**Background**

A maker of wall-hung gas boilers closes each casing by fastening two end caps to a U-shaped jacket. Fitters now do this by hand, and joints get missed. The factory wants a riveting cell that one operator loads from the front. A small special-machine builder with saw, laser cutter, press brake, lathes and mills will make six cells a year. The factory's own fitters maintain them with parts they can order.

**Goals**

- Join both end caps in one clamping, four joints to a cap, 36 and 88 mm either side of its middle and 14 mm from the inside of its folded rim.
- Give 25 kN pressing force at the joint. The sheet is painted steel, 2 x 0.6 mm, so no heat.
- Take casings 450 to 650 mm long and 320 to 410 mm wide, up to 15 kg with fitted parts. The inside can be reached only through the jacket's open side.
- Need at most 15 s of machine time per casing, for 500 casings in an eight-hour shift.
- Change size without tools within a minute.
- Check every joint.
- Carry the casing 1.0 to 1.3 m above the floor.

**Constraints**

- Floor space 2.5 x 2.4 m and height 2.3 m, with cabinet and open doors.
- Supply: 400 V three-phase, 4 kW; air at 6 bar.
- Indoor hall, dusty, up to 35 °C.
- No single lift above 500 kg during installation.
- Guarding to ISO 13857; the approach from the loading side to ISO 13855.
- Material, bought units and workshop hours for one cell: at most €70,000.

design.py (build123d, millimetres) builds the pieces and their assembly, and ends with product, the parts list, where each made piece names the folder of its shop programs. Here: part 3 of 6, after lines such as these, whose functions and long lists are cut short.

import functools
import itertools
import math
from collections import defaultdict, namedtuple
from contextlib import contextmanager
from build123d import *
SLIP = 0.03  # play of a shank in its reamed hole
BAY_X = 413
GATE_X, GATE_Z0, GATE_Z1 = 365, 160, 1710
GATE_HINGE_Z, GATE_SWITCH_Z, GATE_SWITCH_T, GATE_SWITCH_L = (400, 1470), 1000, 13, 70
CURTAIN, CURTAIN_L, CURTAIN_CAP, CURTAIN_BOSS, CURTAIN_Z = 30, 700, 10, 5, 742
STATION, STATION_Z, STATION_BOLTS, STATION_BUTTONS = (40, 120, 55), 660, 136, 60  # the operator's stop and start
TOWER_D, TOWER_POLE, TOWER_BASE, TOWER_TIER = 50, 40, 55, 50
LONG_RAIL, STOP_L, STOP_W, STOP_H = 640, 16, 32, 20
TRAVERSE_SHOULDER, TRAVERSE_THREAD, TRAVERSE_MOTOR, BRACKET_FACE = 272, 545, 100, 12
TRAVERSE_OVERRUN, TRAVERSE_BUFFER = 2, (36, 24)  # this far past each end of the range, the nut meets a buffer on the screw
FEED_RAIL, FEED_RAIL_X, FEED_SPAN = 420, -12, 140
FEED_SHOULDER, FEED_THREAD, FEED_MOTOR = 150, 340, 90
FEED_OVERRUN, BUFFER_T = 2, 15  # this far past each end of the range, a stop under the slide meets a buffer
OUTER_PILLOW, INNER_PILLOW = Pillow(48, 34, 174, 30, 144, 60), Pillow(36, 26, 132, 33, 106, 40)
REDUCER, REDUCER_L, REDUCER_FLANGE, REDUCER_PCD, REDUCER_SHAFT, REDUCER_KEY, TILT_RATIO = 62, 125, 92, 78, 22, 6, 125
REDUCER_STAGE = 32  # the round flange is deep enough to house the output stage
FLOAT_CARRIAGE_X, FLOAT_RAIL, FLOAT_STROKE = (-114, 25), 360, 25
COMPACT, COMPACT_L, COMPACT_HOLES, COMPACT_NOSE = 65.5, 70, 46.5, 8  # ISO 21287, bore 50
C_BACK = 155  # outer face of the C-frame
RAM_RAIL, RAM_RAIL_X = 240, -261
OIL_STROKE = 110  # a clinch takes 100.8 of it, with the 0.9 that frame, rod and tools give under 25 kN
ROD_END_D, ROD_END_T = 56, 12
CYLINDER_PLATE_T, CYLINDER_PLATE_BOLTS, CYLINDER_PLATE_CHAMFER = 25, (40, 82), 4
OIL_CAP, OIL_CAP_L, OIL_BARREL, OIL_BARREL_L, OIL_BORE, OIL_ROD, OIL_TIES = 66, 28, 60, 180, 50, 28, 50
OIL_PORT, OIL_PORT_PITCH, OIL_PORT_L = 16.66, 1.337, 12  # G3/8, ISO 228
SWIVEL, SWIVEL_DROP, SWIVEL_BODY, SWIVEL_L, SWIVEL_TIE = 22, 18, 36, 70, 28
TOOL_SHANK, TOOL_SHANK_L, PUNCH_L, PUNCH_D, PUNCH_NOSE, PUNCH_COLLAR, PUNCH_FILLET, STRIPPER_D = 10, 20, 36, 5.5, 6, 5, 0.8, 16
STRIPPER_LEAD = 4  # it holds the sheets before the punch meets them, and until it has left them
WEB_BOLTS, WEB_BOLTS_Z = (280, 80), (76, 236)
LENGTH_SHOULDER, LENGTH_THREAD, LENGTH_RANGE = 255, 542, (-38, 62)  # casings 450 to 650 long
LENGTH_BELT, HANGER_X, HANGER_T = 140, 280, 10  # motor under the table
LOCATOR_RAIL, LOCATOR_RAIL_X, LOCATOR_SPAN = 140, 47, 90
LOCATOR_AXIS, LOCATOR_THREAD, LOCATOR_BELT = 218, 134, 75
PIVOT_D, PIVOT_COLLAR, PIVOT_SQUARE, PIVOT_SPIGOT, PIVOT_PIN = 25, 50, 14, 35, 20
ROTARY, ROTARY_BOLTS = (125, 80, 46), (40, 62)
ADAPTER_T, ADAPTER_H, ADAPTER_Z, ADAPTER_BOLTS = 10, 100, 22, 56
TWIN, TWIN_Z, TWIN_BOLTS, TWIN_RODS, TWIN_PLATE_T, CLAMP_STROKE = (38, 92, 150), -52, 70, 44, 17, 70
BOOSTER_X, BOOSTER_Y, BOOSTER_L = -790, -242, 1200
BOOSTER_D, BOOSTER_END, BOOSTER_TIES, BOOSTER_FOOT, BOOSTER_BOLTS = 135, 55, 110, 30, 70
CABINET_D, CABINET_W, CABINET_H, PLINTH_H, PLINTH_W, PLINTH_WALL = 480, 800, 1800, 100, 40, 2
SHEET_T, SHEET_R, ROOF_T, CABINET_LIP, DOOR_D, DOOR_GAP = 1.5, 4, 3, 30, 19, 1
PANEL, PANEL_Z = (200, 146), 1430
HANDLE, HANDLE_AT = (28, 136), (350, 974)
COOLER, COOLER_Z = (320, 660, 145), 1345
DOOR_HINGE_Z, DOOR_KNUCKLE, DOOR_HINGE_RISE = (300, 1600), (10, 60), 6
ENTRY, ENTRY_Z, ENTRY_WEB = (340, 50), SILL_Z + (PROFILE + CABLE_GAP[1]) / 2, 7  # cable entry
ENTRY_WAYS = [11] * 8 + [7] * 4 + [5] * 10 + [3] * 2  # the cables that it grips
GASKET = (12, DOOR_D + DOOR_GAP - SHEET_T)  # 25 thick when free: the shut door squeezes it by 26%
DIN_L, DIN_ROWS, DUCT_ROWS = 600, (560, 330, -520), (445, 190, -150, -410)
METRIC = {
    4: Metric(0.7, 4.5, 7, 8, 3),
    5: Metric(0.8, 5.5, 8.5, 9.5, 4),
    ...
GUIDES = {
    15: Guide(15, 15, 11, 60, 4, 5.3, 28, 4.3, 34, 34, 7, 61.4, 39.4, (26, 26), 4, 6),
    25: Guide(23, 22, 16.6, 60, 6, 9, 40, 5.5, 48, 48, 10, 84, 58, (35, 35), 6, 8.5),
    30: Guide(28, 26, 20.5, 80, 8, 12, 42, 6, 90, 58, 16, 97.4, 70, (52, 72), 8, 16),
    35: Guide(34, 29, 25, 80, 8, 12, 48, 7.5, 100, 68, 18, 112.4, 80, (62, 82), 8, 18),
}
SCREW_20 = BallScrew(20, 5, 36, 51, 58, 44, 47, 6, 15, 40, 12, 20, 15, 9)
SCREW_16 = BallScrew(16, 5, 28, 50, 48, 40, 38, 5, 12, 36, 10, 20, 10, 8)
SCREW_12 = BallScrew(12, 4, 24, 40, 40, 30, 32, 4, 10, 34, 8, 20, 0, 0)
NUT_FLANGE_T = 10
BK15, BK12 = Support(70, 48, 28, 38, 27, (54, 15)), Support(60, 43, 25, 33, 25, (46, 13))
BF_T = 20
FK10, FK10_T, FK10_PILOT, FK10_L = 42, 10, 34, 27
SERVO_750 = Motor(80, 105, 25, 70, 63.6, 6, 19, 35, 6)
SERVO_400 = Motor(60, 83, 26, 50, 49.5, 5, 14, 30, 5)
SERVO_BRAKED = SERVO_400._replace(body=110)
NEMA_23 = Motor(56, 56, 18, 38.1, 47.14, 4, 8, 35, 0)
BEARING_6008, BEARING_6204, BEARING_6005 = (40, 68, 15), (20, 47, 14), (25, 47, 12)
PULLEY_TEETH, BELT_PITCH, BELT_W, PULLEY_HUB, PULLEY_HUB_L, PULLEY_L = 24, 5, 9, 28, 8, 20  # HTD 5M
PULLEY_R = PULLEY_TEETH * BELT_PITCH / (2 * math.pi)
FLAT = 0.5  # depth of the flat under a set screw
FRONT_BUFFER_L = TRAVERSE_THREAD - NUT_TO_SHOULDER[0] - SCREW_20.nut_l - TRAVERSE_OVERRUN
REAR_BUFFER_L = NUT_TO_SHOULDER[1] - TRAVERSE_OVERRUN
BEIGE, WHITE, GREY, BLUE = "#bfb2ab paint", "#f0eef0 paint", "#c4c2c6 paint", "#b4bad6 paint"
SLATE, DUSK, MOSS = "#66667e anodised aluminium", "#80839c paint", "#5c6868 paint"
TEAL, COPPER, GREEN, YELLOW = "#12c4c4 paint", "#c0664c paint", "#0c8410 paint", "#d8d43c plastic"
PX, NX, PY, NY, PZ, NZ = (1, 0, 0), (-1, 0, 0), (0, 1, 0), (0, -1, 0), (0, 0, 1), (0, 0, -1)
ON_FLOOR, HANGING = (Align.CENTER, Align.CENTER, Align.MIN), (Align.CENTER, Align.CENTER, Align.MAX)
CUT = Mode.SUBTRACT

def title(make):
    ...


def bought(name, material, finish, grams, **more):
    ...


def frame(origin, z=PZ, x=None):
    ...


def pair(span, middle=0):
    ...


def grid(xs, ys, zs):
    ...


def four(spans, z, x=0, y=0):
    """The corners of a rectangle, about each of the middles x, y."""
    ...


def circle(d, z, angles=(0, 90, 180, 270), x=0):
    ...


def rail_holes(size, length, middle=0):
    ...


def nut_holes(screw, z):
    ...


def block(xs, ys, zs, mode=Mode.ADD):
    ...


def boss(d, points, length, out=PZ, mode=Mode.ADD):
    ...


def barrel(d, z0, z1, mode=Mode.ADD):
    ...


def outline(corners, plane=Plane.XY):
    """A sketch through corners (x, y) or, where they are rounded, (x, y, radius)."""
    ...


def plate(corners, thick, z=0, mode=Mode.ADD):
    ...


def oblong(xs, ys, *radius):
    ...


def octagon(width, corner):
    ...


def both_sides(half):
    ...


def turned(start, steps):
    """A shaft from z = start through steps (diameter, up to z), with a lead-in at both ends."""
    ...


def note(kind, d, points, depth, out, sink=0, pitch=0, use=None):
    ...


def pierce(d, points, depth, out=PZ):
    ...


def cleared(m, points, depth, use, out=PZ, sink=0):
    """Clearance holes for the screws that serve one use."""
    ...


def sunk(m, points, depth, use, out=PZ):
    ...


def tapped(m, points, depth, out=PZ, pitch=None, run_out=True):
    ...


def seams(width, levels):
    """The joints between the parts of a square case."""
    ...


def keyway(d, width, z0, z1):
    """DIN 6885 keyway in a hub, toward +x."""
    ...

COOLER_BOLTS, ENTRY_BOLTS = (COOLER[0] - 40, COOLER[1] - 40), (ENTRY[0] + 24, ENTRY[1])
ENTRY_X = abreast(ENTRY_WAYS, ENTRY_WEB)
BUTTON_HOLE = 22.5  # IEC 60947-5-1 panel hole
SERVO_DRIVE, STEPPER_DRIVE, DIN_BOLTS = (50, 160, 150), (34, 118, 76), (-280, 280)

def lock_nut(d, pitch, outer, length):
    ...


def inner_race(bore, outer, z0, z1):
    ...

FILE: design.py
def race_room(outer, z0, z1):
    barrel(outer + 2, z0, z1, CUT)
    barrel(outer + 4.06, z0 + 1.97, z1 - 1.97, CUT)


def bearing_ring(size, inner):
    bore, outer, width = size
    with BuildPart() as ring:
        if inner:
            inner_race(bore, bore + 9, 0, width)
        else:
            barrel(outer, 0, width)
            race_room(bore + 9, 0, width)
    return ring.part


@bought("deep groove ball bearing 6008-2RS C3, 40 x 68 x 15", "bearing steel", "ground steel", 130)
def make_bearing_6008_outer():
    return bearing_ring(BEARING_6008, False)


@bought("deep groove ball bearing 6008-2RS C3, 40 x 68 x 15", "bearing steel", "ground steel", 70)
def make_bearing_6008_inner():
    return bearing_ring(BEARING_6008, True)


@bought("deep groove ball bearing 6204-2RS C3, 20 x 47 x 14", "bearing steel", "ground steel", 70)
def make_bearing_6204_outer():
    return bearing_ring(BEARING_6204, False)


@bought("deep groove ball bearing 6204-2RS C3, 20 x 47 x 14", "bearing steel", "ground steel", 36)
def make_bearing_6204_inner():
    return bearing_ring(BEARING_6204, True)


@bought("deep groove ball bearing 6005-2RS, 25 x 47 x 12", "bearing steel", "ground steel", 48)
def make_bearing_6005_outer():
    return bearing_ring(BEARING_6005, False)


@bought("deep groove ball bearing 6005-2RS, 25 x 47 x 12", "bearing steel", "ground steel", 32)
def make_bearing_6005_inner():
    return bearing_ring(BEARING_6005, True)


def rail_section(guide, play):
    w, n, h = guide.width / 2 + play, guide.waist / 2 + play, guide.height
    return outline(both_sides([(w, 0), (w, 0.45 * h), (n, 0.58 * h), (n, 0.68 * h), (w, 0.8 * h), (w, h + play)]), Plane.YZ)


def profile_rail(size, length):
    guide = GUIDES[size]
    with BuildPart() as rail:
        extrude(rail_section(guide, 0), amount=length / 2, both=True)
        cleared(guide.screw, grid(rail_holes(size, length), 0, guide.height), guide.height, "seat", sink=guide.sink)
    return rail.part


def carriage(size):
    guide = GUIDES[size]
    with BuildPart() as car:
        block(pair(guide.steel), pair(guide.body), (guide.gap, guide.top))
        block(pair(guide.steel), pair(guide.car_w), (guide.top - guide.flange, guide.top))
        block(pair(guide.car_l), pair(guide.body - 2), (guide.gap, guide.top - 2))  # end caps and wipers
        extrude(rail_section(guide, 0.05), amount=guide.car_l / 2, both=True, mode=CUT)
        if guide.car_w > guide.body:
            cleared(guide.thread, four(guide.bolts, guide.top - guide.flange), guide.flange, "flange", NZ)
        else:
            tapped(guide.thread, four(guide.bolts, guide.top), guide.deep, run_out=False)
    return car.part


GUIDE_15, GUIDE_25 = "profile rail and carriage 15, standard, 11.4 kN", "profile rail and carriage 25, standard, 26.5 kN"
GUIDE_30, GUIDE_35 = "profile rail and carriage 30, flanged, 38.7 kN", "profile rail and carriage 35, flanged, 49.5 kN"


@bought(GUIDE_25, "bearing steel", TEAL, 2050)
def make_long_rail():
    return profile_rail(25, LONG_RAIL)


@bought(GUIDE_25, "bearing steel", TEAL, 1340)
def make_feed_rail():
    return profile_rail(25, FEED_RAIL)


@bought(GUIDE_25, "bearing steel", COPPER, 510)
def make_carriage_25():
    return carriage(25)


@bought(GUIDE_35, "bearing steel", TEAL, 2270)
def make_float_rail():
    return profile_rail(35, FLOAT_RAIL)


@bought(GUIDE_35, "bearing steel", COPPER, 1560)
def make_carriage_35():
    return carriage(35)


@bought(GUIDE_30, "bearing steel", TEAL, 1070)
def make_ram_rail():
    return profile_rail(30, RAM_RAIL)


@bought(GUIDE_30, "bearing steel", COPPER, 1090)
def make_carriage_30():
    return carriage(30)


@bought(GUIDE_15, "bearing steel", TEAL, 200)
def make_locator_rail():
    return profile_rail(15, LOCATOR_RAIL)


@bought(GUIDE_15, "bearing steel", "#0c6464 paint", 180)
def make_carriage_15():
    return carriage(15)


# ======================================================================== Bought: screw drives

def ball_screw(screw, thread, bearing):
    """The shoulder for the fixed bearing lies on z = 0, the ball thread above it."""
    end = -screw.journal_l - screw.end_l
    tail = [(screw.tail, thread + screw.tail_l + 3)] if screw.tail else []
    with BuildPart() as shaft:
        turned(end, [(screw.end, -screw.journal_l), (screw.journal, 0), (screw.d, thread), *tail])
        block(pair(screw.end), (screw.end / 2 - FLAT, screw.end), (end, -screw.journal_l), CUT)
        note("stud", screw.journal, [(0, 0, -screw.journal_l)], screw.journal_l - bearing + 1, NZ, pitch=1)
        if not screw.tail:  # a washer on the free end stops the nut
            tapped(6, [(0, 0, thread)], 12, run_out=False)
    return shaft.part


def ball_nut(screw):
    """The flange's seat lies on z = 0."""
    with BuildPart() as nut:
        barrel(screw.flange, -NUT_FLANGE_T, 0)
        block(pair(screw.flange), pair(screw.flats), (-NUT_FLANGE_T, 0), Mode.INTERSECT)
        barrel(screw.nut_d - SLIP, 0, screw.nut_l - NUT_FLANGE_T)
        barrel(screw.d + 0.1, -NUT_FLANGE_T, screw.nut_l, CUT)
        cleared(screw.screw, nut_holes(screw, -NUT_FLANGE_T), NUT_FLANGE_T, "housing", NZ)
    return nut.part


TRAVERSE_SCREW = "ball screw and nut 20 x 5, thread 545 long, 15.2 kN"
FEED_SCREW = "ball screw and nut 16 x 5, thread 340 long, 13.5 kN"
LENGTH_SCREW = "right- and left-hand ball screw with two nuts 16 x 5, thread 542 long, 13.5 kN"
LOCATOR_SCREW = "ball screw and nut 12 x 4, thread 134 long, 8.8 kN"


@bought(TRAVERSE_SCREW, "bearing steel", BLUE, 1350)
def make_traverse_ball_screw():
    return ball_screw(SCREW_20, TRAVERSE_THREAD, BK15.thick)


@bought(TRAVERSE_SCREW, "bearing steel", "grey steel", 350)
def make_traverse_ball_nut():
    return ball_nut(SCREW_20)


@bought(FEED_SCREW, "bearing steel", BLUE, 540)
def make_feed_ball_screw():
    return ball_screw(SCREW_16, FEED_THREAD, BK12.thick)


@bought(FEED_SCREW, "bearing steel", "grey steel", 220)
def make_feed_ball_nut():
    return ball_nut(SCREW_16)


@bought(LENGTH_SCREW, "bearing steel", BLUE, 840)
def make_length_ball_screw():
    return ball_screw(SCREW_16, LENGTH_THREAD, BK12.thick)


@bought(LENGTH_SCREW, "bearing steel", "grey steel", 220)
def make_length_ball_nut():
    return ball_nut(SCREW_16)


@bought(LOCATOR_SCREW, "bearing steel", BLUE, 140)
def make_locator_ball_screw():
    return ball_screw(SCREW_12, LOCATOR_THREAD, FK10_L)


@bought(LOCATOR_SCREW, "bearing steel", "grey steel", 130)
def make_locator_ball_nut():
    return ball_nut(SCREW_12)


def support_housing(size, thick, rows, journal, race):
    with BuildPart() as housing:
        top, shoulder = size.height - size.centre, size.shoulder - size.centre
        crown = size.bolts[0] / 2 - 6
        plate(both_sides([(size.width / 2, -size.centre), (size.width / 2, shoulder), (crown, shoulder), (crown, top)]), thick)
        barrel(journal + 10, 0, thick, CUT)
        race_room(journal + 8, 0, race)
        sunk(5, grid(pair(size.bolts[0]), shoulder, rows), size.shoulder, "seat", PY)
    return housing.part


def support_race(journal, length):
    with BuildPart() as race:
        inner_race(journal, journal + 8, 0, length)
    return race.part


UNIT_BK15, UNIT_BF15 = "fixed bearing unit BK15, paired angular-contact ball bearings", "floating ball bearing unit BF15"
UNIT_BK12, UNIT_BF12 = "fixed bearing unit BK12, paired angular-contact ball bearings", "floating ball bearing unit BF12"
UNIT_FK10 = "flanged fixed bearing unit FK10, paired angular-contact ball bearings"


@bought(UNIT_BK15, "steel", DUSK, 490)
def make_bk15_housing():
    return support_housing(BK15, BK15.thick, pair(BK15.bolts[1], BK15.thick / 2), SCREW_20.journal, BK15.thick)

@bought(UNIT_BK15, "bearing steel", "ground steel", 70)
def make_bk15_race():
    return support_race(SCREW_20.journal, BK15.thick)


@bought(UNIT_BF15, "steel", DUSK, 370)
def make_bf15_housing():
    return support_housing(BK15, BF_T, BF_T / 2, SCREW_20.tail, SCREW_20.tail_l)


@bought(UNIT_BF15, "bearing steel", "ground steel", 20)
def make_bf15_race():
    return support_race(SCREW_20.tail, SCREW_20.tail_l)


@bought(UNIT_BK12, "steel", DUSK, 350)
def make_bk12_housing():
    return support_housing(BK12, BK12.thick, pair(BK12.bolts[1], BK12.thick / 2), SCREW_16.journal, BK12.thick)


@bought(UNIT_BK12, "bearing steel", "ground steel", 55)
def make_bk12_race():
    return support_race(SCREW_16.journal, BK12.thick)


@bought(UNIT_BF12, "steel", DUSK, 290)
def make_bf12_housing():
    return support_housing(BK12, BF_T, BF_T / 2, SCREW_16.tail, SCREW_16.tail_l)


@bought(UNIT_BF12, "bearing steel", "ground steel", 14)
def make_bf12_race():
    return support_race(SCREW_16.tail, SCREW_16.tail_l)


@bought(UNIT_FK10, "steel", DUSK, 180)
def make_fk10_housing():
    with BuildPart() as housing:
        plate(octagon(FK10, 2), FK10_T)
        barrel(FK10_PILOT - SLIP, FK10_T, FK10_L)
        race_room(SCREW_12.journal + 8, 0, FK10_L)
        sunk(4, circle(FK10, 0, (45, 135, 225, 315)), FK10_T, "seat", NZ)
    return housing.part


@bought(UNIT_FK10, "bearing steel", "ground steel", 50)
def make_fk10_race():
    return support_race(SCREW_12.journal, FK10_L)


@bought("polyurethane buffer ring 36 x 22 x 15, self-adhesive", "TPU", YELLOW, 11)
def make_buffer():
    with BuildPart() as ring:
        barrel(36, 0, BUFFER_T)
        barrel(22, 0, BUFFER_T, CUT)
    return ring.part


BUFFER_TUBE = "polyurethane buffer tube 36 x 24, 95 Shore A"


def buffer_tube(length):
    with BuildPart() as sleeve:
        barrel(TRAVERSE_BUFFER[0], 0, length)
        barrel(TRAVERSE_BUFFER[1], 0, length, CUT)
    return sleeve.part


@bought(f"{BUFFER_TUBE}, {FRONT_BUFFER_L:g} long", "TPU", "white plastic", 38)
def make_front_buffer():
    return buffer_tube(FRONT_BUFFER_L)


@bought(f"{BUFFER_TUBE}, {REAR_BUFFER_L:g} long", "TPU", "white plastic", 34)
def make_rear_buffer():
    return buffer_tube(REAR_BUFFER_L)


@bought("polyurethane stripper 16 x 35, 95 Shore A, push-on, for a 10 mm punch", "TPU", "white plastic", 5)
def make_stripper():
    tip = PUNCH_L + STRIPPER_LEAD
    with BuildPart() as sleeve:
        barrel(STRIPPER_D, PUNCH_COLLAR, tip)
        for d, top in ((TOOL_SHANK + 2, PUNCH_COLLAR + 1), (0.97 * TOOL_SHANK, tip - 3), (PUNCH_D + 0.3, tip)):
            barrel(d, PUNCH_COLLAR, top, CUT)
    return sleeve.part


def coupling(d, length, screw, motor):
    """The screw's end goes in at z = 0, the keyed motor shaft from below."""
    with BuildPart() as hub:
        turned(-length, [(d, -length / 2 - 3), (d - 4, 3 - length / 2), (d, 0)])
        barrel(screw.end, -screw.end_l - 1, 0, CUT)
        barrel(motor.shaft, -length, -screw.end_l - 1, CUT)
        keyway(motor.shaft, motor.key, -length, -screw.end_l - 1)
        tapped(5, [(0, d / 2, -8)], d / 2, PY, run_out=False)
    return hub.part


@bought("disc coupling 40 x 48, bores 12 and 19 with keyway, 8 N m", "aluminium", WHITE, 140)
def make_traverse_coupling():
    return coupling(40, 48, SCREW_20, SERVO_750)


@bought("disc coupling 32 x 42, bores 10 and 14 with keyway, 4 N m", "aluminium", WHITE, 80)
def make_feed_coupling():
    return coupling(32, 42, SCREW_16, SERVO_400)


def pulley(bore, key=0):
    with BuildPart() as wheel:
        with BuildSketch(Plane.XY.offset(PULLEY_HUB_L + 1)):
            Circle(PULLEY_R - 0.57)
            with PolarLocations(PULLEY_R, PULLEY_TEETH):
                Rectangle(5.6, 3.2, mode=CUT)
        extrude(amount=BELT_W + 1)
        barrel(PULLEY_HUB, 0, PULLEY_HUB_L)
        boss(44, grid(0, 0, (PULLEY_HUB_L, PULLEY_L - 1)), 1)
        barrel(bore, 0, PULLEY_L, CUT)
        if key:
            keyway(bore, key, 0, PULLEY_L)
        tapped(5, [(0, PULLEY_HUB / 2, PULLEY_HUB_L / 2)], PULLEY_HUB / 2, PY, run_out=False)
    return wheel.part


@bought("timing pulley HTD 5M, 24 teeth, 9 mm belt, bore 8", "aluminium", "#58585c paint", 45)
def make_pulley_8():
    return pulley(8)


@bought("timing pulley HTD 5M, 24 teeth, 9 mm belt, bore 10", "aluminium", "#58585c paint", 43)
def make_pulley_10():
    return pulley(10)


@bought("timing pulley HTD 5M, 24 teeth, 9 mm belt, bore 14, keyway", "aluminium", "#58585c paint", 39)
def make_pulley_14():
    return pulley(14, SERVO_400.key)


def timing_belt(centres):
    """One pulley turns about the origin, the other lies below it."""
    with BuildPart() as belt:
        with BuildSketch():
            with Locations((0, -centres / 2)):
                SlotCenterToCenter(centres, 2 * (PULLEY_R + 1.1), rotation=90)
                SlotCenterToCenter(centres, 2 * (PULLEY_R - 0.57), rotation=90, mode=CUT)
                with GridLocations(2 * (PULLEY_R - 1.3), BELT_PITCH, 2, centres // BELT_PITCH - 1):
                    Rectangle(2.6, 2.4)
            for y, start in ((0, 0), (-centres, 180)):
                with Locations((0, y)):
                    with PolarLocations(PULLEY_R - 1.3, PULLEY_TEETH // 2 + 1, start, 180, endpoint=True):
                        Rectangle(2.6, 2.4)
        extrude(amount=BELT_W / 2, both=True)
    return belt.part


@bought("timing belt round-tooth 5 mm, 9 wide, endless, 270 long, 54 teeth", "rubber", "black rubber", 10, flexible=True)
def make_locator_belt():
    return timing_belt(LOCATOR_BELT)


@bought("timing belt round-tooth 5 mm, 9 wide, endless, 400 long, 80 teeth", "rubber", "black rubber", 15, flexible=True)
def make_length_belt():
    return timing_belt(LENGTH_BELT)


# ======================================================================== Bought: motors and reducer

def motor_socket(size):
    """Where the plug sits, on the motor's -x side."""
    return (-size.flange / 2 - 8, 0, 14 - size.body)


def motor_case(size):
    """The flange's face lies on z = 0; the round cap holds the encoder."""
    with BuildPart() as case:
        plate(octagon(size.flange, 2), size.body, -size.body)
        for x, y, _ in four((size.flange,) * 2, 0):  # flutes that lead to the screws
            block(pair(size.flange - size.holes + 2 * size.screw, x), pair(size.flange - size.holes + 2 * size.screw, y), (-size.body, -8), CUT)
        seams(size.flange, (-14, 4 - size.body))
        barrel(size.pilot - SLIP, 0, 3)
        barrel(size.flange - 3, -size.body - size.cap, -size.body)
        chamfer(case.edges().group_by(Axis.Z)[0], 2)
        boss(16, [motor_socket(size)], 9, PX)
        barrel(size.shaft + 0.06, 6 - size.body, 3, CUT)
        barrel(size.flange / 2 + 1, 15.95 - size.body, -13.95, CUT)
        cleared(size.screw, four((size.holes,) * 2, -8), 8, "flange", NZ)
    return case.part


def motor_rotor(size):
    with BuildPart() as rotor:
        turned(8 - size.body, [(size.shaft, 16 - size.body), (size.flange / 2, -14), (size.shaft, size.shaft_l)])
        if size.key:
            block((0, size.shaft / 2 + 0.4 * size.key), pair(size.key), (size.shaft_l - 18, size.shaft_l - 1))
        else:
            block(pair(size.shaft), (size.shaft / 2 - FLAT, size.shaft), (10, size.shaft_l), CUT)
    return rotor.part


MOTOR_750 = "AC servo motor 80 mm, 230 V 750 W, 2.4 N m, 3000 rpm, absolute encoder"
MOTOR_400 = "AC servo motor 60 mm, 230 V 400 W, 1.27 N m, 3000 rpm, absolute encoder"
MOTOR_BRAKED = "AC servo motor 60 mm with 24 V spring brake of 1.3 N m, 230 V 400 W, 1.27 N m, 3000 rpm, absolute encoder"
STEPPER = "stepper motor NEMA 23, 56 x 56, D shaft 8 x 35, 1.2 N m, 2.8 A, multi-turn absolute encoder"


@bought(MOTOR_750, "aluminium", "#a8a4ac paint", 2100)
def make_traverse_motor():
    return motor_case(SERVO_750)


@bought(MOTOR_750, "steel", "bright steel", 800)
def make_traverse_rotor():
    return motor_rotor(SERVO_750)


@bought(MOTOR_400, "aluminium", BLUE, 950)
def make_feed_motor():
    return motor_case(SERVO_400)


@bought(MOTOR_400, "steel", "bright steel", 350)
def make_feed_rotor():
    return motor_rotor(SERVO_400)


@bought(MOTOR_BRAKED, "aluminium", BLUE, 1350)
def make_tilt_motor():
    return motor_case(SERVO_BRAKED)


@bought(MOTOR_BRAKED, "steel", "bright steel", 450)
def make_tilt_rotor():
    return motor_rotor(SERVO_BRAKED)


@bought(STEPPER, "steel", "#78787c paint", 600)
def make_stepper_motor():
    return motor_case(NEMA_23)


@bought(STEPPER, "steel", "bright steel", 160)
def make_stepper_rotor():
    return motor_rotor(NEMA_23)


PLANETARY = "planetary reducer 125:1, two size 60 stages and a size 90 output stage, 160 N m, 290 peak, 480 at a stop, 5 arcmin, keyed shaft 22"


@bought(PLANETARY, "steel", GREY, 2300)
def make_reducer_housing():
    """The round output stage bears on z = 0, the motor on the far end."""
    with BuildPart() as housing:
        plate(octagon(REDUCER, 2), REDUCER_L)
        with PolarLocations(REDUCER / math.sqrt(2), 4, 45):
            block(pair(14), pair(20), (REDUCER_STAGE, REDUCER_L - 22), CUT)
        seams(REDUCER, [REDUCER_L - 26])
        boss(9, [(0, REDUCER / 2, REDUCER_L - 14)], 1.5, PY)  # plug over the clamping screw
        barrel(REDUCER_FLANGE, 0, REDUCER_STAGE)
        barrel(OUTER_PILLOW.bore - SLIP, -3, 0)
        barrel(25.06, -3, 10, CUT)
        barrel(66.5, 9.95, 28.05, CUT)
        barrel(44.5, 9.95, 80.05, CUT)
        barrel(24.06, 80, REDUCER_L, CUT)
        barrel(32.5, 89.95, 110.05, CUT)
        barrel(SERVO_BRAKED.pilot, REDUCER_L - 4, REDUCER_L, CUT)
        cleared(6, circle(REDUCER_PCD, REDUCER_STAGE), REDUCER_STAGE, "flange")
        tapped(5, four((SERVO_BRAKED.holes,) * 2, REDUCER_L), 12, run_out=False)
    return housing.part


@bought(PLANETARY, "steel", "bright steel", 1100)
def make_reducer_output():
    with BuildPart() as carrier:
        turned(-44, [(REDUCER_SHAFT, -4), (25, 10), (66, 28), (44, 80)])
        block((-REDUCER_SHAFT / 2 - 0.4 * REDUCER_KEY, 0), pair(REDUCER_KEY), (-43, -7))
        barrel(12.06, 64, 80, CUT)
    return carrier.part


@bought(PLANETARY, "steel", "bright steel", 130)
def make_reducer_input():
    with BuildPart() as sun:
        turned(65, [(12, 81), (24, 90), (32, 110), (24, REDUCER_L - 5)])
        barrel(SERVO_BRAKED.shaft, 93, REDUCER_L, CUT)
        keyway(SERVO_BRAKED.shaft, SERVO_BRAKED.key, 93, REDUCER_L)
    return sun.part


# ======================================================================== Bought: air and oil

OIL_CYLINDER = f"tie-rod hydraulic cylinder 50/28 x {OIL_STROKE}, air return, 160 bar, with a stroke sensor and an air elbow"
OIL_L = 2 * OIL_CAP_L + OIL_BARREL_L
OIL_PORT_AT = (0, -OIL_CAP / 2, OIL_L - OIL_CAP_L / 2)


def side_plugs(z):
    for x, out in zip(pair(OIL_CAP), (NX, PX)):
        boss(16, [(x, 0, z)], 2, out)
        pierce(7, [(x + 2 * out[0], 0, z)], 4, out)


@bought(OIL_CYLINDER, "steel", GREEN, 800)
def make_oil_cylinder_head():
    with BuildPart() as head:
        plate(octagon(OIL_CAP, 2), OIL_CAP_L)
        barrel(OIL_ROD + 12 - SLIP, -10, 0)
        barrel(OIL_ROD + 0.06, -10, OIL_CAP_L, CUT)
        tapped(8, four((OIL_TIES,) * 2, 0), OIL_CAP_L, NZ)
        boss(14, [(0, -OIL_CAP / 2, OIL_CAP_L / 2)], 12, NY)  # G1/8 return air
        side_plugs(OIL_CAP_L / 2)
    return head.part


@bought(OIL_CYLINDER, "steel", WHITE, 1500)
def make_oil_cylinder_barrel():
    with BuildPart() as jacket:
        barrel(OIL_BARREL, OIL_CAP_L, OIL_L - OIL_CAP_L)
        ties = four((OIL_TIES,) * 2, OIL_CAP_L - 12)
        boss(8, ties, OIL_BARREL_L + OIL_CAP_L + 3)
        note("stud", 8, ties, 12, NZ, pitch=METRIC[8].pitch)
        boss(11, four((OIL_TIES,) * 2, OIL_L - 9), 8)  # tie-rod nuts
        for z in (OIL_CAP_L, OIL_L - OIL_CAP_L - 1):
            plate(octagon(OIL_CAP - 4, 2), 1, z)
        barrel(OIL_BORE, 0, OIL_L, CUT)
    return jacket.part


@bought(OIL_CYLINDER, "steel", GREEN, 950)
def make_oil_cylinder_cap():
    with BuildPart() as cap:
        plate(octagon(OIL_CAP, 4), OIL_CAP_L, OIL_L - OIL_CAP_L)
        pierce(17, four((OIL_TIES + 4,) * 2, OIL_L), 9)
        pierce(8.1, four((OIL_TIES,) * 2, OIL_L), OIL_CAP_L)
        block(pair(44), (OIL_CAP / 2, OIL_CAP / 2 + 4), (OIL_L - OIL_CAP_L, OIL_L - 10))  # bleed plate
        boss(7, grid(pair(34), OIL_CAP / 2, OIL_L - 15), 7, PY)
        tapped(OIL_PORT, [OIL_PORT_AT], OIL_PORT_L, NY, OIL_PORT_PITCH)  # G3/8 oil
        side_plugs(OIL_L - OIL_CAP_L / 2)
    return cap.part


@bought(OIL_CYLINDER, "steel", "chrome", 2100)
def make_oil_cylinder_rod():
    shoulder, collar = ROD_END_T - C_BACK - CYLINDER_PLATE_T, OIL_CAP_L + OIL_STROKE
    with BuildPart() as rod:
        turned(shoulder - 19, [(20, shoulder), (OIL_ROD, collar), (36, OIL_L - OIL_CAP_L - 30), (OIL_BORE - 0.1, OIL_L - OIL_CAP_L)])
        note("stud", 20, [(0, 0, shoulder - 19)], 19, NZ, pitch=1.5)
        with PolarLocations(0, 2):  # spanner flats
            block((12, OIL_ROD), pair(OIL_ROD), (shoulder + 3, shoulder + 15), CUT)
    return rod.part


@bought("live swivel elbow, 250 bar, adjustable G3/8 stud, crimp tail DN 10", "steel", "zinc steel", 260)
def make_oil_swivel():
    """The tail turns with the hose, which leaves toward +x, so that the feed can't twist it; drawn as one solid"""
    stud = OIL_PORT_L - 2
    with BuildPart() as swivel:
        turned(-stud, [(OIL_PORT, 0), (SWIVEL - 1, SWIVEL_DROP)])
        note("stud", OIL_PORT, [(0, 0, 0)], stud, PZ, pitch=OIL_PORT_PITCH)
        block((-SWIVEL / 2, SWIVEL_BODY), pair(SWIVEL), pair(SWIVEL, SWIVEL_DROP))
        boss(SWIVEL - 1, [(SWIVEL_BODY, 0, SWIVEL_DROP)], SWIVEL_L - SWIVEL_BODY, PX)
    return swivel.part


FLOAT_CYLINDER = "short-stroke air cylinder ISO 21287, bore 50, stroke 25, rod tapped M10, with reed switches"


@bought(FLOAT_CYLINDER, "aluminium", WHITE, 593)
def make_float_cylinder():
    with BuildPart() as body:
        plate(octagon(COMPACT, 3), COMPACT_L)
        seams(COMPACT, (14, COMPACT_L - 14))
        for x in pair(16):  # sensor grooves
            block(pair(5, x), pair(9, COMPACT / 2), (0, COMPACT_L), CUT)
        barrel(50, 16, 16 + FLOAT_STROKE + 12, CUT)
        barrel(16.06, 20, COMPACT_L, CUT)
        tapped(8, four((COMPACT_HOLES,) * 2, 0), 16, NZ, run_out=False)
        pierce(8, four((COMPACT_HOLES,) * 2, COMPACT_L), 16)
        pierce(9.7, grid(COMPACT / 2, 0, (8, COMPACT_L - 8)), 6, PX)  # G1/8
    return body.part


@bought(FLOAT_CYLINDER, "stainless steel", "stainless steel", 94)
def make_float_cylinder_rod():
    tip = COMPACT_L + COMPACT_NOSE + FLOAT_STROKE
    with BuildPart() as rod:
        turned(16 + FLOAT_STROKE, [(49.9, 28 + FLOAT_STROKE), (16, tip)])
        tapped(10, [(0, 0, tip)], 16, run_out=False)
    return rod.part


ROTARY_ACTUATOR = "rack-and-pinion rotary air actuator, 90 degrees, 5.5 N m at 6 bar, with 2 J shock absorbers and reed switches"


@bought(ROTARY_ACTUATOR, "aluminium", WHITE, 1150)
def make_rotary_actuator():
    length, width, height = ROTARY
    with BuildPart() as body:
        Box(*ROTARY, align=HANGING)
        chamfer(body.edges().filter_by(Axis.X), 3)
        for y in pair(width):  # sensor grooves
            block(pair(length), pair(6, y), pair(5, -height / 2), CUT)
        pierce(10, [(length / 2 - 10, 0, 0)], 6)
        boss(14, grid(-length / 2, pair(48), -height / 2), 14, NX)  # adjustable shock absorbers
        pierce(8, grid(length / 2, pair(48), -height / 2), 5, PX)  # air ports
        barrel(26.06, -36, 0, CUT)
        barrel(34.5, -30.05, -17.95, CUT)
        cleared(6, four(ROTARY_BOLTS, -height), height, "crown", NZ, sink=6)
    return body.part


@bought(ROTARY_ACTUATOR, "steel", "bright steel", 150)
def make_rotary_pinion():
    with BuildPart() as pinion:
        turned(-35, [(26, -30), (34, -18), (26, 0)])
        block(pair(PIVOT_SQUARE + 0.06), pair(PIVOT_SQUARE + 0.06), (-16, 0), CUT)
    return pinion.part


TWIN_CYLINDER = "twin-rod guided air cylinder 32 x 70, with reed switches"


@bought(TWIN_CYLINDER, "aluminium", WHITE, 900)
def make_clamp_cylinder():
    thick, width, length = TWIN
    with BuildPart() as body:
        Box(*TWIN, align=ON_FLOOR)
        chamfer(body.edges().filter_by(Axis.Z), 2)
        for x, y, _ in four((thick, width - 18), 0):  # sensor grooves
            block(pair(4, x), pair(4, y), (0, length), CUT)
        pierce(32, grid(0, pair(TWIN_RODS), length), 3)  # end plugs
        pierce(32, grid(0, pair(TWIN_RODS), length - 20), CLAMP_STROKE + 15)
        pierce(16.06, grid(0, pair(TWIN_RODS), 0), length / 2, NZ)
        for y, out in zip(pair(width), (NY, PY)):
            pierce(9, grid(0, y, (50, length - 18)), 4, out)  # G1/8
            pierce(5, grid(pair(20), y, (25, 100)), 4, out)
        cleared(6, grid(thick / 2, 0, pair(TWIN_BOLTS, ADAPTER_Z - TWIN_Z)), thick, "adapter", PX, sink=7)
    return body.part


@bought(TWIN_CYLINDER, "steel", WHITE, 600)
def make_clamp_cylinder_rods():
    with BuildPart() as rods:
        block(pair(TWIN[0] - 2), pair(TWIN[1] - 2), (-TWIN_PLATE_T - 1, -1))
        boss(16, grid(0, pair(TWIN_RODS), -1), TWIN[2] - 30)
        boss(31.9, grid(0, pair(TWIN_RODS), TWIN[2] - 35), 15)
        tapped(5, grid(0, pair(60), -TWIN_PLATE_T - 1), 12, NZ, run_out=False)
    return rods.part


INTENSIFIER = "air-over-oil intensifier 125 mm, 25:1, 6 to 150 bar, with control block, two monitored safety valves and outlet valves, 24 V"

NIPPLES = {"control": grid((200, 340), 0, 0), "inlet": grid(BOOSTER_END / 2, pair(60), 0), "outlet": grid(BOOSTER_L - 20, (0, 45), 0)}


def nipples(name):
    """Hollow screws M16 x 1.5 that hold a block on the intensifier's ports."""
    tips = [(x, y, BOOSTER_D / 2 - 16) for x, y, _ in NIPPLES[name]]
    boss(16, tips, 20)
    note("stud", 16, tips, 15, NZ, pitch=1.5)


@bought(INTENSIFIER, "steel", "#a4a6c8 paint", 36000)
def make_intensifier():
    half = BOOSTER_D / 2
    with BuildPart() as body:
        boss(BOOSTER_D - 1, [(0, 0, 0)], BOOSTER_L, PX)
        boss(BOOSTER_D + 2, [(590, 0, 0)], 60, PX)  # manifold between the oil reservoir and the air side
        for x, out in ((0, -1), (BOOSTER_L, 1)):
            block((x, x - out * BOOSTER_END), pair(BOOSTER_D), pair(BOOSTER_D))
            block((x, x + out * BOOSTER_FOOT), pair(BOOSTER_BOLTS + 22), (-half, 12 - half))
            boss(17, grid(x, pair(BOOSTER_TIES), pair(BOOSTER_TIES)), 12, (out, 0, 0))
            cleared(10, grid(x + out * BOOSTER_FOOT / 2, pair(BOOSTER_BOLTS), 12 - half), 12, "seats")
        boss(12, grid(0, pair(BOOSTER_TIES), pair(BOOSTER_TIES)), BOOSTER_L, PX)
        boss(24, [(625, 0, half - 6)], 9)  # oil filler
        boss(12, [*grid((870, 892, 914), 0, half - 6), *grid((880, 904), -22, half - 9)], 8)  # bleed screws and level pin
        tapped(16, [(x, y, half) for places in NIPPLES.values() for x, y, _ in places], 19, pitch=1.5, run_out=False)
        pierce(14, [(630, -half - 1, 0)], 6, NY)
        pierce(10, grid(0, -35, (-25, 0, 25)), 5, NX)
    return body.part


@bought(INTENSIFIER, "aluminium", "#8c888c paint", 3500)
def make_intensifier_control():
    with BuildPart() as control:
        block((160, 380), pair(116), (BOOSTER_TIES / 2 + 7, 150))
        boss(BOOSTER_D - 1, [(0, 0, 0)], BOOSTER_L, PX, CUT)
        for d, x, z in ((44, 196, 94), (30, 350, 86), (14, 270, 108), (8, 232, 118), (8, 230, 86)):  # gauges and adjusters
            boss(d, [(x, -58, z)], 4, NY)
        block(pair(1.5, 330), (-58, -57), (0, 150), CUT)
        nipples("control")
    return control.part


@bought(INTENSIFIER, "aluminium", WHITE, 1000)
def make_intensifier_inlet():
    with BuildPart() as inlet:
        block((0, BOOSTER_END), pair(BOOSTER_D), (BOOSTER_D / 2, BOOSTER_D / 2 + 60))
        for y, out in zip(pair(BOOSTER_D), (NY, PY)):
            pierce(21, [(BOOSTER_END / 2, y, BOOSTER_D / 2 + 30)], 6, out)  # G1/2
        nipples("inlet")
    return inlet.part


@bought(INTENSIFIER, "steel", WHITE, 3600)
def make_intensifier_outlet():
    x, z = BOOSTER_L - BOOSTER_END, BOOSTER_D / 2
    with BuildPart() as outlet:
        block((x, x + 70), (-21, 84), (z, z + 75))
        block((x, x + 70), pair(1.5, 24), (z + 74, z + 75), CUT)
        boss(44, [(x, 54, z + 40)], 5, NX)
        pierce(30, [(x - 5, 54, z + 40)], 2, NX)
        pierce(26, [(x + 35, 0, z + 75)], 2)
        pierce(10, [*grid(pair(52, x + 35), 0, z + 75), (x + 35, 45, z + 75)], 5)
        tapped(14, [(x + 35, -21, z + 36)], 15, NY, pitch=1.5, run_out=False)
        boss(32, grid(x + 70, (28, 64), z + 40), 40, PX)  # safety valves in series: unpowered, each shuts off and relieves both rams
        nipples("outlet")
    return outlet.part


@bought(INTENSIFIER, "steel", "#20b4d8 paint", 150)
def make_oil_pressure_switch():
    seat = (BOOSTER_L - BOOSTER_END + 35, -21, BOOSTER_D / 2 + 36)
    with BuildPart() as switch:
        with BuildSketch(Plane(seat, PX, NY)):
            RegularPolygon(22, 6)
        extrude(amount=14)
        boss(18, [seat], 22, NY)
        boss(14, [seat], 12, PY)
        note("stud", 14, [seat], 12, NY, pitch=1.5)
    return switch.part


ISLAND, ISLAND_VALVES = (296, 100, 60), [-90 + 20 * k for k in range(10)]
AIR_UNIT_Z, AIR_UNIT_BOLTS = 870, 80  # outside the guard, beside the gate


@bought("valve island 24 V: eight 5/3 valves, vented at rest, with throttles, three regulators, sixteen inputs", "aluminium", GREY, 2400)
def make_valve_island():
    with BuildPart() as island:
        Box(ISLAND[0], ISLAND[1], 24, align=ON_FLOOR)
        for x in ISLAND_VALVES:
            block(pair(18, x), pair(ISLAND[1] - 10), (24, ISLAND[2]))
        boss(14, grid([ISLAND_VALVES[k] for k in (1, 3, 6)], 0, ISLAND[2]), 12)  # 3 bar to each clamp, 0.8 bar to draw the dies on
        sunk(6, four(WEB_BOLTS, 24), 24, "web")
    return island.part


@bought("air service unit G1/2: lockable valve, filter-regulator, monitored 24 V dump valve, pressure switch", "aluminium", GREY, 1700)
def make_air_service_unit():
    with BuildPart() as service:
        Box(30, AIR_UNIT_BOLTS + 20, 4, align=ON_FLOOR)
        block((-15, 5), pair(50), (4, 12))
        block((-190, 5), pair(50), (12, 68))
        boss(44, [(-85, -25, 40)], 125, NY)  # bowl
        boss(32, grid((-85, -35), 25, 40), 35, PY)  # regulator and lock-out knobs
        boss(40, [(-85, 0, 68)], 6)  # gauge
        cleared(5, grid(0, pair(AIR_UNIT_BOLTS), 4), 4, "post")
    return service.part


# ======================================================================== Bought: sensors and safety

@bought("inductive proximity switch M8 x 1, 24 V PNP, 4 mm on all metals", "stainless steel", "stainless steel", 15)
def make_proximity_switch():
    with BuildPart() as switch:
        barrel(8, -30, 0)
        note("stud", 8, [(0, 0, 0)], 30, PZ, pitch=1)
    return switch.part


LIGHT_CURTAIN = "safety light curtain, type 4, 14 mm resolution, 15 ms, 30 x 30 x 720, 24 V 5 W"


@bought(LIGHT_CURTAIN, "aluminium", "#a02c1c paint", 700)
def make_curtain_bar():
    with BuildPart() as bar:
        plate(octagon(CURTAIN, 2), CURTAIN_L, CURTAIN_CAP)
        for x in pair(CURTAIN):  # window and rear groove
            block(pair(2, x), pair(12), (CURTAIN_CAP, CURTAIN_CAP + CURTAIN_L), CUT)
    return bar.part


@bought(LIGHT_CURTAIN, "PA6", "black plastic", 12)
def make_curtain_cap():
    with BuildPart() as cap:
        plate(octagon(CURTAIN, 2), CURTAIN_CAP)
        barrel(12, CURTAIN_CAP, CURTAIN_CAP + CURTAIN_BOSS)
        cleared(5, [(0, -CURTAIN / 2, CURTAIN_CAP / 2)], CURTAIN, "post", NY)
    return cap.part


TOWER_LIGHT = "LED tower light 50 mm, red, amber and green, 24 V 4 W, on a pole with M8 stud"


@bought(TOWER_LIGHT, "aluminium", GREY, 180)
def make_tower_base():
    with BuildPart() as base:
        turned(-14, [(8, 0), (18, TOWER_POLE), (TOWER_D, TOWER_POLE + TOWER_BASE)])
        note("stud", 8, [(0, 0, 0)], 14, PZ, pitch=1.25)
    return base.part


def tower_tier():
    with BuildPart() as tier:
        ribs = [rib for z in pair(16, TOWER_TIER / 2) for rib in zip((TOWER_D, TOWER_D - 2), pair(2, z))]
        turned(0, [*ribs, (TOWER_D, TOWER_TIER)])
    return tier.part


@bought(TOWER_LIGHT, "PC", "#109c14 plastic", 50)
def make_green_tier():
    return tower_tier()


@bought(TOWER_LIGHT, "PC", "#b8ac18 plastic", 50)
def make_amber_tier():
    return tower_tier()


@bought(TOWER_LIGHT, "PC", "#a42014 plastic", 50)
def make_red_tier():
    return tower_tier()


@bought(TOWER_LIGHT, "PC", "white plastic", 15)
def make_tower_cap():
    with BuildPart() as cap:
        barrel(TOWER_D, 0, 10)
        chamfer(cap.edges().group_by(Axis.Z)[-1], 5)
    return cap.part


HINGE_SPAN, HINGE_RISE, HINGE_L = BAY_X - GATE_X, 9, 48


def knuckle(d, length, middle):
    """The middle knuckle of a hinge, or the two outer ones with the pin."""
    barrel(d, -length / 2, length / 2)
    if middle:
        for s in (1, -1):
            pierce(d + 1, [(0, 0, s * length / 2)], length / 4 + 0.1, (0, 0, s))
        barrel(d / 2 + 0.1, -length, length, CUT)
    else:
        barrel(d + 1, -length / 4, length / 4, CUT)
        barrel(d / 2, -length / 4, length / 4)


def gate_leaf(side):
    with BuildPart() as leaf:
        block((side * 2, side * (HINGE_SPAN / 2 + 12)), (-HINGE_RISE, -3), pair(HINGE_L))
        knuckle(14, HINGE_L, side < 0)
        cleared(5, grid(side * HINGE_SPAN / 2, -3, pair(28)), HINGE_RISE - 3, "profile", PY)
    return leaf.part


@bought("hinge for 40 mm profile, die-cast zinc, 48 x 72", "zinc", "black paint", 75)
def make_gate_hinge_fixed():
    return gate_leaf(-1)


@bought("hinge for 40 mm profile, die-cast zinc, 48 x 72", "zinc", "black paint", 65)
def make_gate_hinge_leaf():
    return gate_leaf(1)


def interlock_half(side):
    block((side * 2, side * (HINGE_SPAN / 2 + 12)), (0, GATE_SWITCH_T), pair(GATE_SWITCH_L))
    cleared(5, grid(side * HINGE_SPAN / 2, GATE_SWITCH_T, pair(50)), GATE_SWITCH_T, "profile", PY, sink=3.5)


@bought("coded safety gate switch with a 60 N holding magnet, 24 V, two channels", "PA6", "black plastic", 80)
def make_gate_switch():
    with BuildPart() as case:
        interlock_half(1)
    return case.part


@bought("coded magnet target for the gate switch, with stop tongue", "PA6-GF30", "black plastic", 80)
def make_gate_magnet():
    with BuildPart() as case:
        interlock_half(-1)
        block(pair(HINGE_SPAN - 16), (GATE_SWITCH_T, GATE_SWITCH_T + 8), pair(GATE_SWITCH_L))  # lands on the switch
    return case.part


# ======================================================================== Bought: cabinet fittings

@bought("weld-on lifting eye 55 mm, 200 kg", "mild steel", WHITE, 170)
def make_lifting_eye():
    with BuildPart() as eye:
        block(pair(14), pair(50), (0, 15))
        with Locations(frame((0, 0, 35), PX)):
            Torus(23, 5)
    return eye.part


@bought("wall-mounted enclosure cooler 230 V 350 W", "steel", WHITE, 22000)
def make_cooler():
    width, height, depth = COOLER
    with BuildPart() as cooler:
        extrude(outline([(-height / 2, 0), (height / 2, 0), (height / 2, depth - 12, 25), (-height / 2, depth)], Plane.YZ), amount=width / 2, both=True)
        with BuildSketch(Plane.XY.offset(depth - 45)):  # seam of the hood
            Rectangle(width + 2, height + 2)
            Rectangle(width - 2, height - 2, mode=CUT)
        extrude(amount=1.5, mode=CUT)
        for k in range(-6, 6):  # louvres
            block(pair(width - 80), pair(12, 44 * k + 10), (depth - 18, depth), CUT)
        for y in pair(400):
            block(pair(200), pair(120, y), (0, 20), CUT)
        tapped(6, four(COOLER_BOLTS, 0), 12, NZ, run_out=False)
    return cooler.part


def behind_door(xs, ys, depth):
    """The body of a unit whose bezel bears on z = 0, with two clips that catch behind the sheet."""
    block(xs, ys, (0, depth))
    for y, out in zip(ys, (-1, 1)):
        extrude(outline([(y, SHEET_T), (y + out * 0.5, SHEET_T), (y, SHEET_T + 6)], Plane.YZ), amount=6, both=True)


@bought("touch panel 7 inch, 24 V 10 W, with panel clips", "ABS", "white plastic", 700)
def make_touch_panel():
    with BuildPart() as panel:
        plate(oblong(pair(PANEL[0]), pair(PANEL[1]), 3), 8, -8)
        block(pair(155), pair(90), (-8, -7.5), CUT)
        behind_door(pair(PANEL[0] - 8), pair(PANEL[1] - 8), 34)
    return panel.part


SWING_HANDLE = "flush swing handle lock 28 x 136, clip-in"
CAM_Y, CAM_RAMP, CAM_DEPTH = 45, 7, DOOR_D + DOOR_GAP + SHEET_T


@bought(SWING_HANDLE, "PA6", "white plastic", 120)
def make_door_handle():
    with BuildPart() as handle:
        plate(oblong(pair(HANDLE[0]), pair(HANDLE[1]), 3), 7, -7)
        block(pair(18), (-40, 52), (-7, -4), CUT)
        block(pair(14), (-36, 52), (-7, -4))
        pierce(15, [(0, -54, -7)], 2, NZ)
        behind_door(pair(HANDLE[0] - 6), pair(HANDLE[1] - 16), 16)
        with Locations((0, CAM_Y)):
            barrel(10.1, 2, 16, CUT)
            barrel(14.5, 3.95, 8.05, CUT)
    return handle.part


@bought(SWING_HANDLE, "steel", "zinc steel", 15)
def make_door_spindle():
    with BuildPart() as spindle:
        turned(4, [(14, 8), (10, CAM_DEPTH)])
        block(pair(7), pair(7), (CAM_DEPTH, CAM_DEPTH + 2))
        tapped(4, [(0, 0, CAM_DEPTH + 2)], 10, run_out=False)
    return spindle.part


@bought("steel wing cam 30 long with 7 mm ramps, for a swing handle, square 7", "steel", "zinc steel", 28)
def make_door_cam():
    """Its wings catch the lip before the gasket touches, and draw the door shut."""
    wing = [(3, CAM_DEPTH), (16, CAM_DEPTH + CAM_RAMP), (16, CAM_DEPTH + CAM_RAMP + 4), (3, CAM_DEPTH + 4)]
    with BuildPart() as cam:
        block((-8, 14), pair(16), (CAM_DEPTH, CAM_DEPTH + 4))
        extrude(outline(both_sides(wing), Plane.YZ.offset(10)), amount=20, dir=PX)
        block(pair(7.05), pair(7.05), (CAM_DEPTH, CAM_DEPTH + 2), CUT)
        cleared(4, [(0, 0, CAM_DEPTH + 4)], 2, "spindle")
    return cam.part


CABINET_HINGE = "weld-on cabinet hinge 60 x 33, steel, with knurled knock-in pin 5 mm"


@bought(CABINET_HINGE, "mild steel", WHITE, 28)
def make_door_hinge_fixed():
    d, length = DOOR_KNUCKLE
    with BuildPart() as leaf:
        block((1, 14), (3, DOOR_HINGE_RISE), pair(length))
        knuckle(d, length, False)
        barrel(d / 2, *pair(length), CUT)
    return leaf.part


@bought(CABINET_HINGE, "mild steel", WHITE, 35)
def make_door_hinge_leaf():
    d, length = DOOR_KNUCKLE
    with BuildPart() as leaf:
        block((-19, -d / 2 - DOOR_GAP), (3, DOOR_HINGE_RISE), pair(length))
        block((-d, -1), (3, DOOR_HINGE_RISE), pair(length / 2 - 0.2))
        barrel(d, *pair(length / 2 - 0.2))
        barrel(d / 2 + 0.1, *pair(length), CUT)
    return leaf.part


@bought(CABINET_HINGE, "steel", "zinc steel", 10)
def make_door_hinge_pin():
    d, length = DOOR_KNUCKLE
    with BuildPart() as pin:
        turned(-length / 2, [(d / 2, length / 2), (8, length / 2 + 2)])
    return pin.part


def panel_operator(head, length):
    with BuildPart() as button:
        turned(-length, [(head, -length / 2), (29, 0), (22, 45)])
        note("stud", 22, [(0, 0, 0)], 45, NZ, pitch=1)
    return button.part


@bought("emergency stop button 22 mm, 40 mm head, two NC contacts", "PA6", "red plastic", 70)
def make_stop_button():
    return panel_operator(40, 30)


@bought("start and reset push button 22 mm, one NO contact", "PA6", "green plastic", 40)
def make_start_button():
    return panel_operator(24, 12)


@bought("main isolator switch, four poles, 400 V 25 A, 22 mm door mounting", "PA6", "red plastic", 140)
def make_isolator():
    return panel_operator(44, 26)


@bought("panel nut M22 x 1", "PA6", "black plastic", 3)
def make_panel_nut():
    return lock_nut(22, 1, 30, 6)


@bought("slim push-button box for a 40 mm profile, two 22 mm holes", "PC-ABS", YELLOW, 95)
def make_button_box():
    width, height, depth = STATION
    with BuildPart() as case:
        plate(oblong(pair(width), pair(STATION_BOLTS + 16), 4), 4)
        plate(oblong(pair(width), pair(height), 4), depth)
        block(pair(width - 6), pair(height - 6), (0, depth - 3), CUT)
        pierce(BUTTON_HOLE, grid(0, pair(STATION_BUTTONS), depth), 3)
        cleared(5, grid(0, pair(STATION_BOLTS), 4), 4, "post")
    return case.part


@bought("split cable entry plate 340 x 50 with its seal and a cord grip grommet for each cable, IP54", "PA6", "black plastic", 420)
def make_cable_entry():
    with BuildPart() as entry:
        plate(oblong(pair(ENTRY[0] + 40), pair(ENTRY[1] + 20), 5), 16)
        for d, x in zip(ENTRY_WAYS, ENTRY_X):
            pierce(d, [(x, 0, 0)], 16, NZ)
        tapped(5, four(ENTRY_BOLTS, 0), 12, NZ, run_out=False)
    return entry.part


@bought("self-adhesive soft EPDM foam gasket 12 x 25, 5 m", "foam", "black rubber", 140)
def make_door_gasket():
    width, height = CABINET_W - GASKET[0], CABINET_H - PLINTH_H - GASKET[0]
    with BuildPart() as gasket:
        Box(width, height, GASKET[1], align=ON_FLOOR)
        Box(width - 2 * GASKET[0], height - 2 * GASKET[0], GASKET[1], align=ON_FLOOR, mode=CUT)
    return gasket.part


DIN_H, DIN_STEP = 7.5, (16, 20)


@bought("top-hat rail EN 60715, 35 x 7.5, 600 long", "steel", "zinc steel", 200)
def make_din_rail():
    half = [(13.5, 0), (13.5, DIN_H - 1), (17.5, DIN_H - 1), (17.5, DIN_H), (12.5, DIN_H), (12.5, 1)]
    with BuildPart() as rail:
        extrude(outline(both_sides(half), Plane.YZ), amount=DIN_L / 2, both=True)
        cleared(4, grid(DIN_BOLTS, 0, 1), 1, "plate")
    return rail.part

@bought("slotted wiring duct 40 x 40, 600 long", "PVC", "grey plastic", 190)
def make_wiring_duct():
    with BuildPart() as duct:
        Box(DIN_L, 40, 40, align=ON_FLOOR)
        block(pair(DIN_L), pair(36), (2, 40), CUT)
        with GridLocations(30, 1, 19, 1):
            block(pair(12), pair(40), (12, 40), CUT)
        cleared(4, grid(DIN_BOLTS, 0, 2), 2, "plate")
    return duct.part


def terminal_row(width):
    count = round(width) // 18
    return [18 * (k - (count - 1) / 2) for k in range(count)]


def din_module(width, height, depth):
    """A stepped case that clips on a top-hat rail, with a row of terminals on each shoulder."""
    inner, shoulder = height / 2 - DIN_STEP[0], depth - DIN_STEP[1]
    clip = [(17.5, 0), (17.5, -1), (16.8, -1), (16.8, -3), (17.5, -6)]
    with BuildPart() as module:
        half = [*clip, (height / 2, -6), (height / 2, shoulder), (inner, shoulder), (inner, depth)]
        extrude(outline(both_sides(half), Plane.YZ), amount=width / 2, both=True)
        pierce(5, grid(terminal_row(width), pair(height - DIN_STEP[0]), shoulder), 3)
    return module.part


@bought("circuit breaker, four poles, 400 V C16", "PA6", "white plastic", 480)
def make_breaker():
    return din_module(72, 86, 70)


@bought("circuit breaker, two poles, 230 V C6", "PA6", "white plastic", 240)
def make_branch_breaker():
    return din_module(36, 86, 70)


@bought("electronic fuse 24 V, four channels of 3 A", "PA6", "grey plastic", 170)
def make_branch_fuses():
    return din_module(72, 90, 70)


@bought("three-phase mains filter 400 V 16 A", "steel", "zinc steel", 900)
def make_mains_filter():
    return din_module(60, 120, 90)


@bought("contactor, three poles, 400 V 18 A, coil 24 V", "PA6", "grey plastic", 490)
def make_contactor():
    return din_module(45, 80, 95)


@bought("rail power supply 230 V to 24 V 10 A, fused", "aluminium", "aluminium", 1000)
def make_power_supply():
    return din_module(63, 125, 114)


@bought("PLC with motion bus, 48 inputs and 32 outputs, 24 V 15 W", "PC-ABS", "dark grey plastic", 1100)
def make_plc():
    return din_module(250, 100, 75)


@bought("safety relay, two channels, monitored reset, instant and delayed contacts, 24 V 4 W", "PA6", "yellow plastic", 300)
def make_safety_relay():
    return din_module(45, 100, 114)


@bought("terminal strip with earth terminals, 4 mm2, 500 long", "PA6", "grey plastic", 900)
def make_terminal_strip():
    return din_module(500, 56, 48)


def drive_case(size):
    width, height, depth = size
    with BuildPart() as drive:
        Box(*size, align=ON_FLOOR)
        Box(width, height + 28, 3, align=ON_FLOOR)
        with GridLocations(1, 12, 1, int(height // 14)):  # cooling ribs
            block((width / 2 - 6, width / 2), pair(6), (10, depth - 20), CUT)
        for y in pair(height / 2):  # plugs
            block(pair(14), pair(40, y), (depth, depth + 10))
        cleared(4, grid(0, pair(height + 14), 3), 3, "plate")
    return drive.part


@bought("servo drive 230 V 750 W, 5 A, 15 A peak, with safe stop 1, safe torque off and safe brake control", "PC-ABS", "dark grey plastic", 1100)
def make_servo_drive():
    return drive_case(SERVO_DRIVE)


@bought("closed-loop stepper driver 24 V, 4.2 A peak, with safe torque off", "aluminium", "black paint", 280)
def make_stepper_driver():
    return drive_case(STEPPER_DRIVE)


# ======================================================================== Putting it together

COPIES, PLACES = defaultdict(list), {}
BODIES, BODY, STEPS = defaultdict(list), ["frame"], [[]]
JOINS, JOINTS, COUPLES, DRIVES, TOOLS, BENDS, STOPS, MOUNTED = [], [], [], [], [], [], [], []
PORTS = {}  # where a cable or hose ends: body, point, direction away from the part
FRAMES = {}  # the places that cables are laid from


def point(at, p=(0, 0, 0)):
    return [round(v, 3) for v in (at * Pos(*p)).position]


def heading(at, way=PZ):
    return [round(v, 6) for v in (at * Pos(*way)).position - at.position]


def enter(name, shape, at, body=None):
    COPIES[name].append((at, shape))
    copy = f"{name}-{len(COPIES[name])}"
    PLACES[copy] = at
    BODIES[body or BODY[-1]].append(copy)
    return copy


def step(copies, way, travel=100, **more):
    STEPS[-1].append({"put": list(copies), "from": list(way), "travel": travel, **more})
    return copies


def join(copy, **kinds):
    for kind, others in kinds.items():
        JOINS.extend([copy, other, kind] for other in ([others] if isinstance(others, str) else others))


def put(make, at, way=PZ, travel=100, body=None, **joins):
    copy = enter(title(make), make(), at, body)
    step([copy], way, travel)
    join(copy, **joins)
    return copy


def put_each(make, places, way=PZ, travel=100, body=None, **joins):
    copies = [enter(title(make), make(), at, body) for at in places]
    for copy in copies:
        join(copy, **joins)
    return step(copies, way, travel)


def put_unit(parts, way=PZ, travel=100, **more):
    """The parts (piece, place, body) of one bought unit go in together."""
    return step([enter(title(make), make(), at, body) for make, at, body in parts], way, travel, **more)
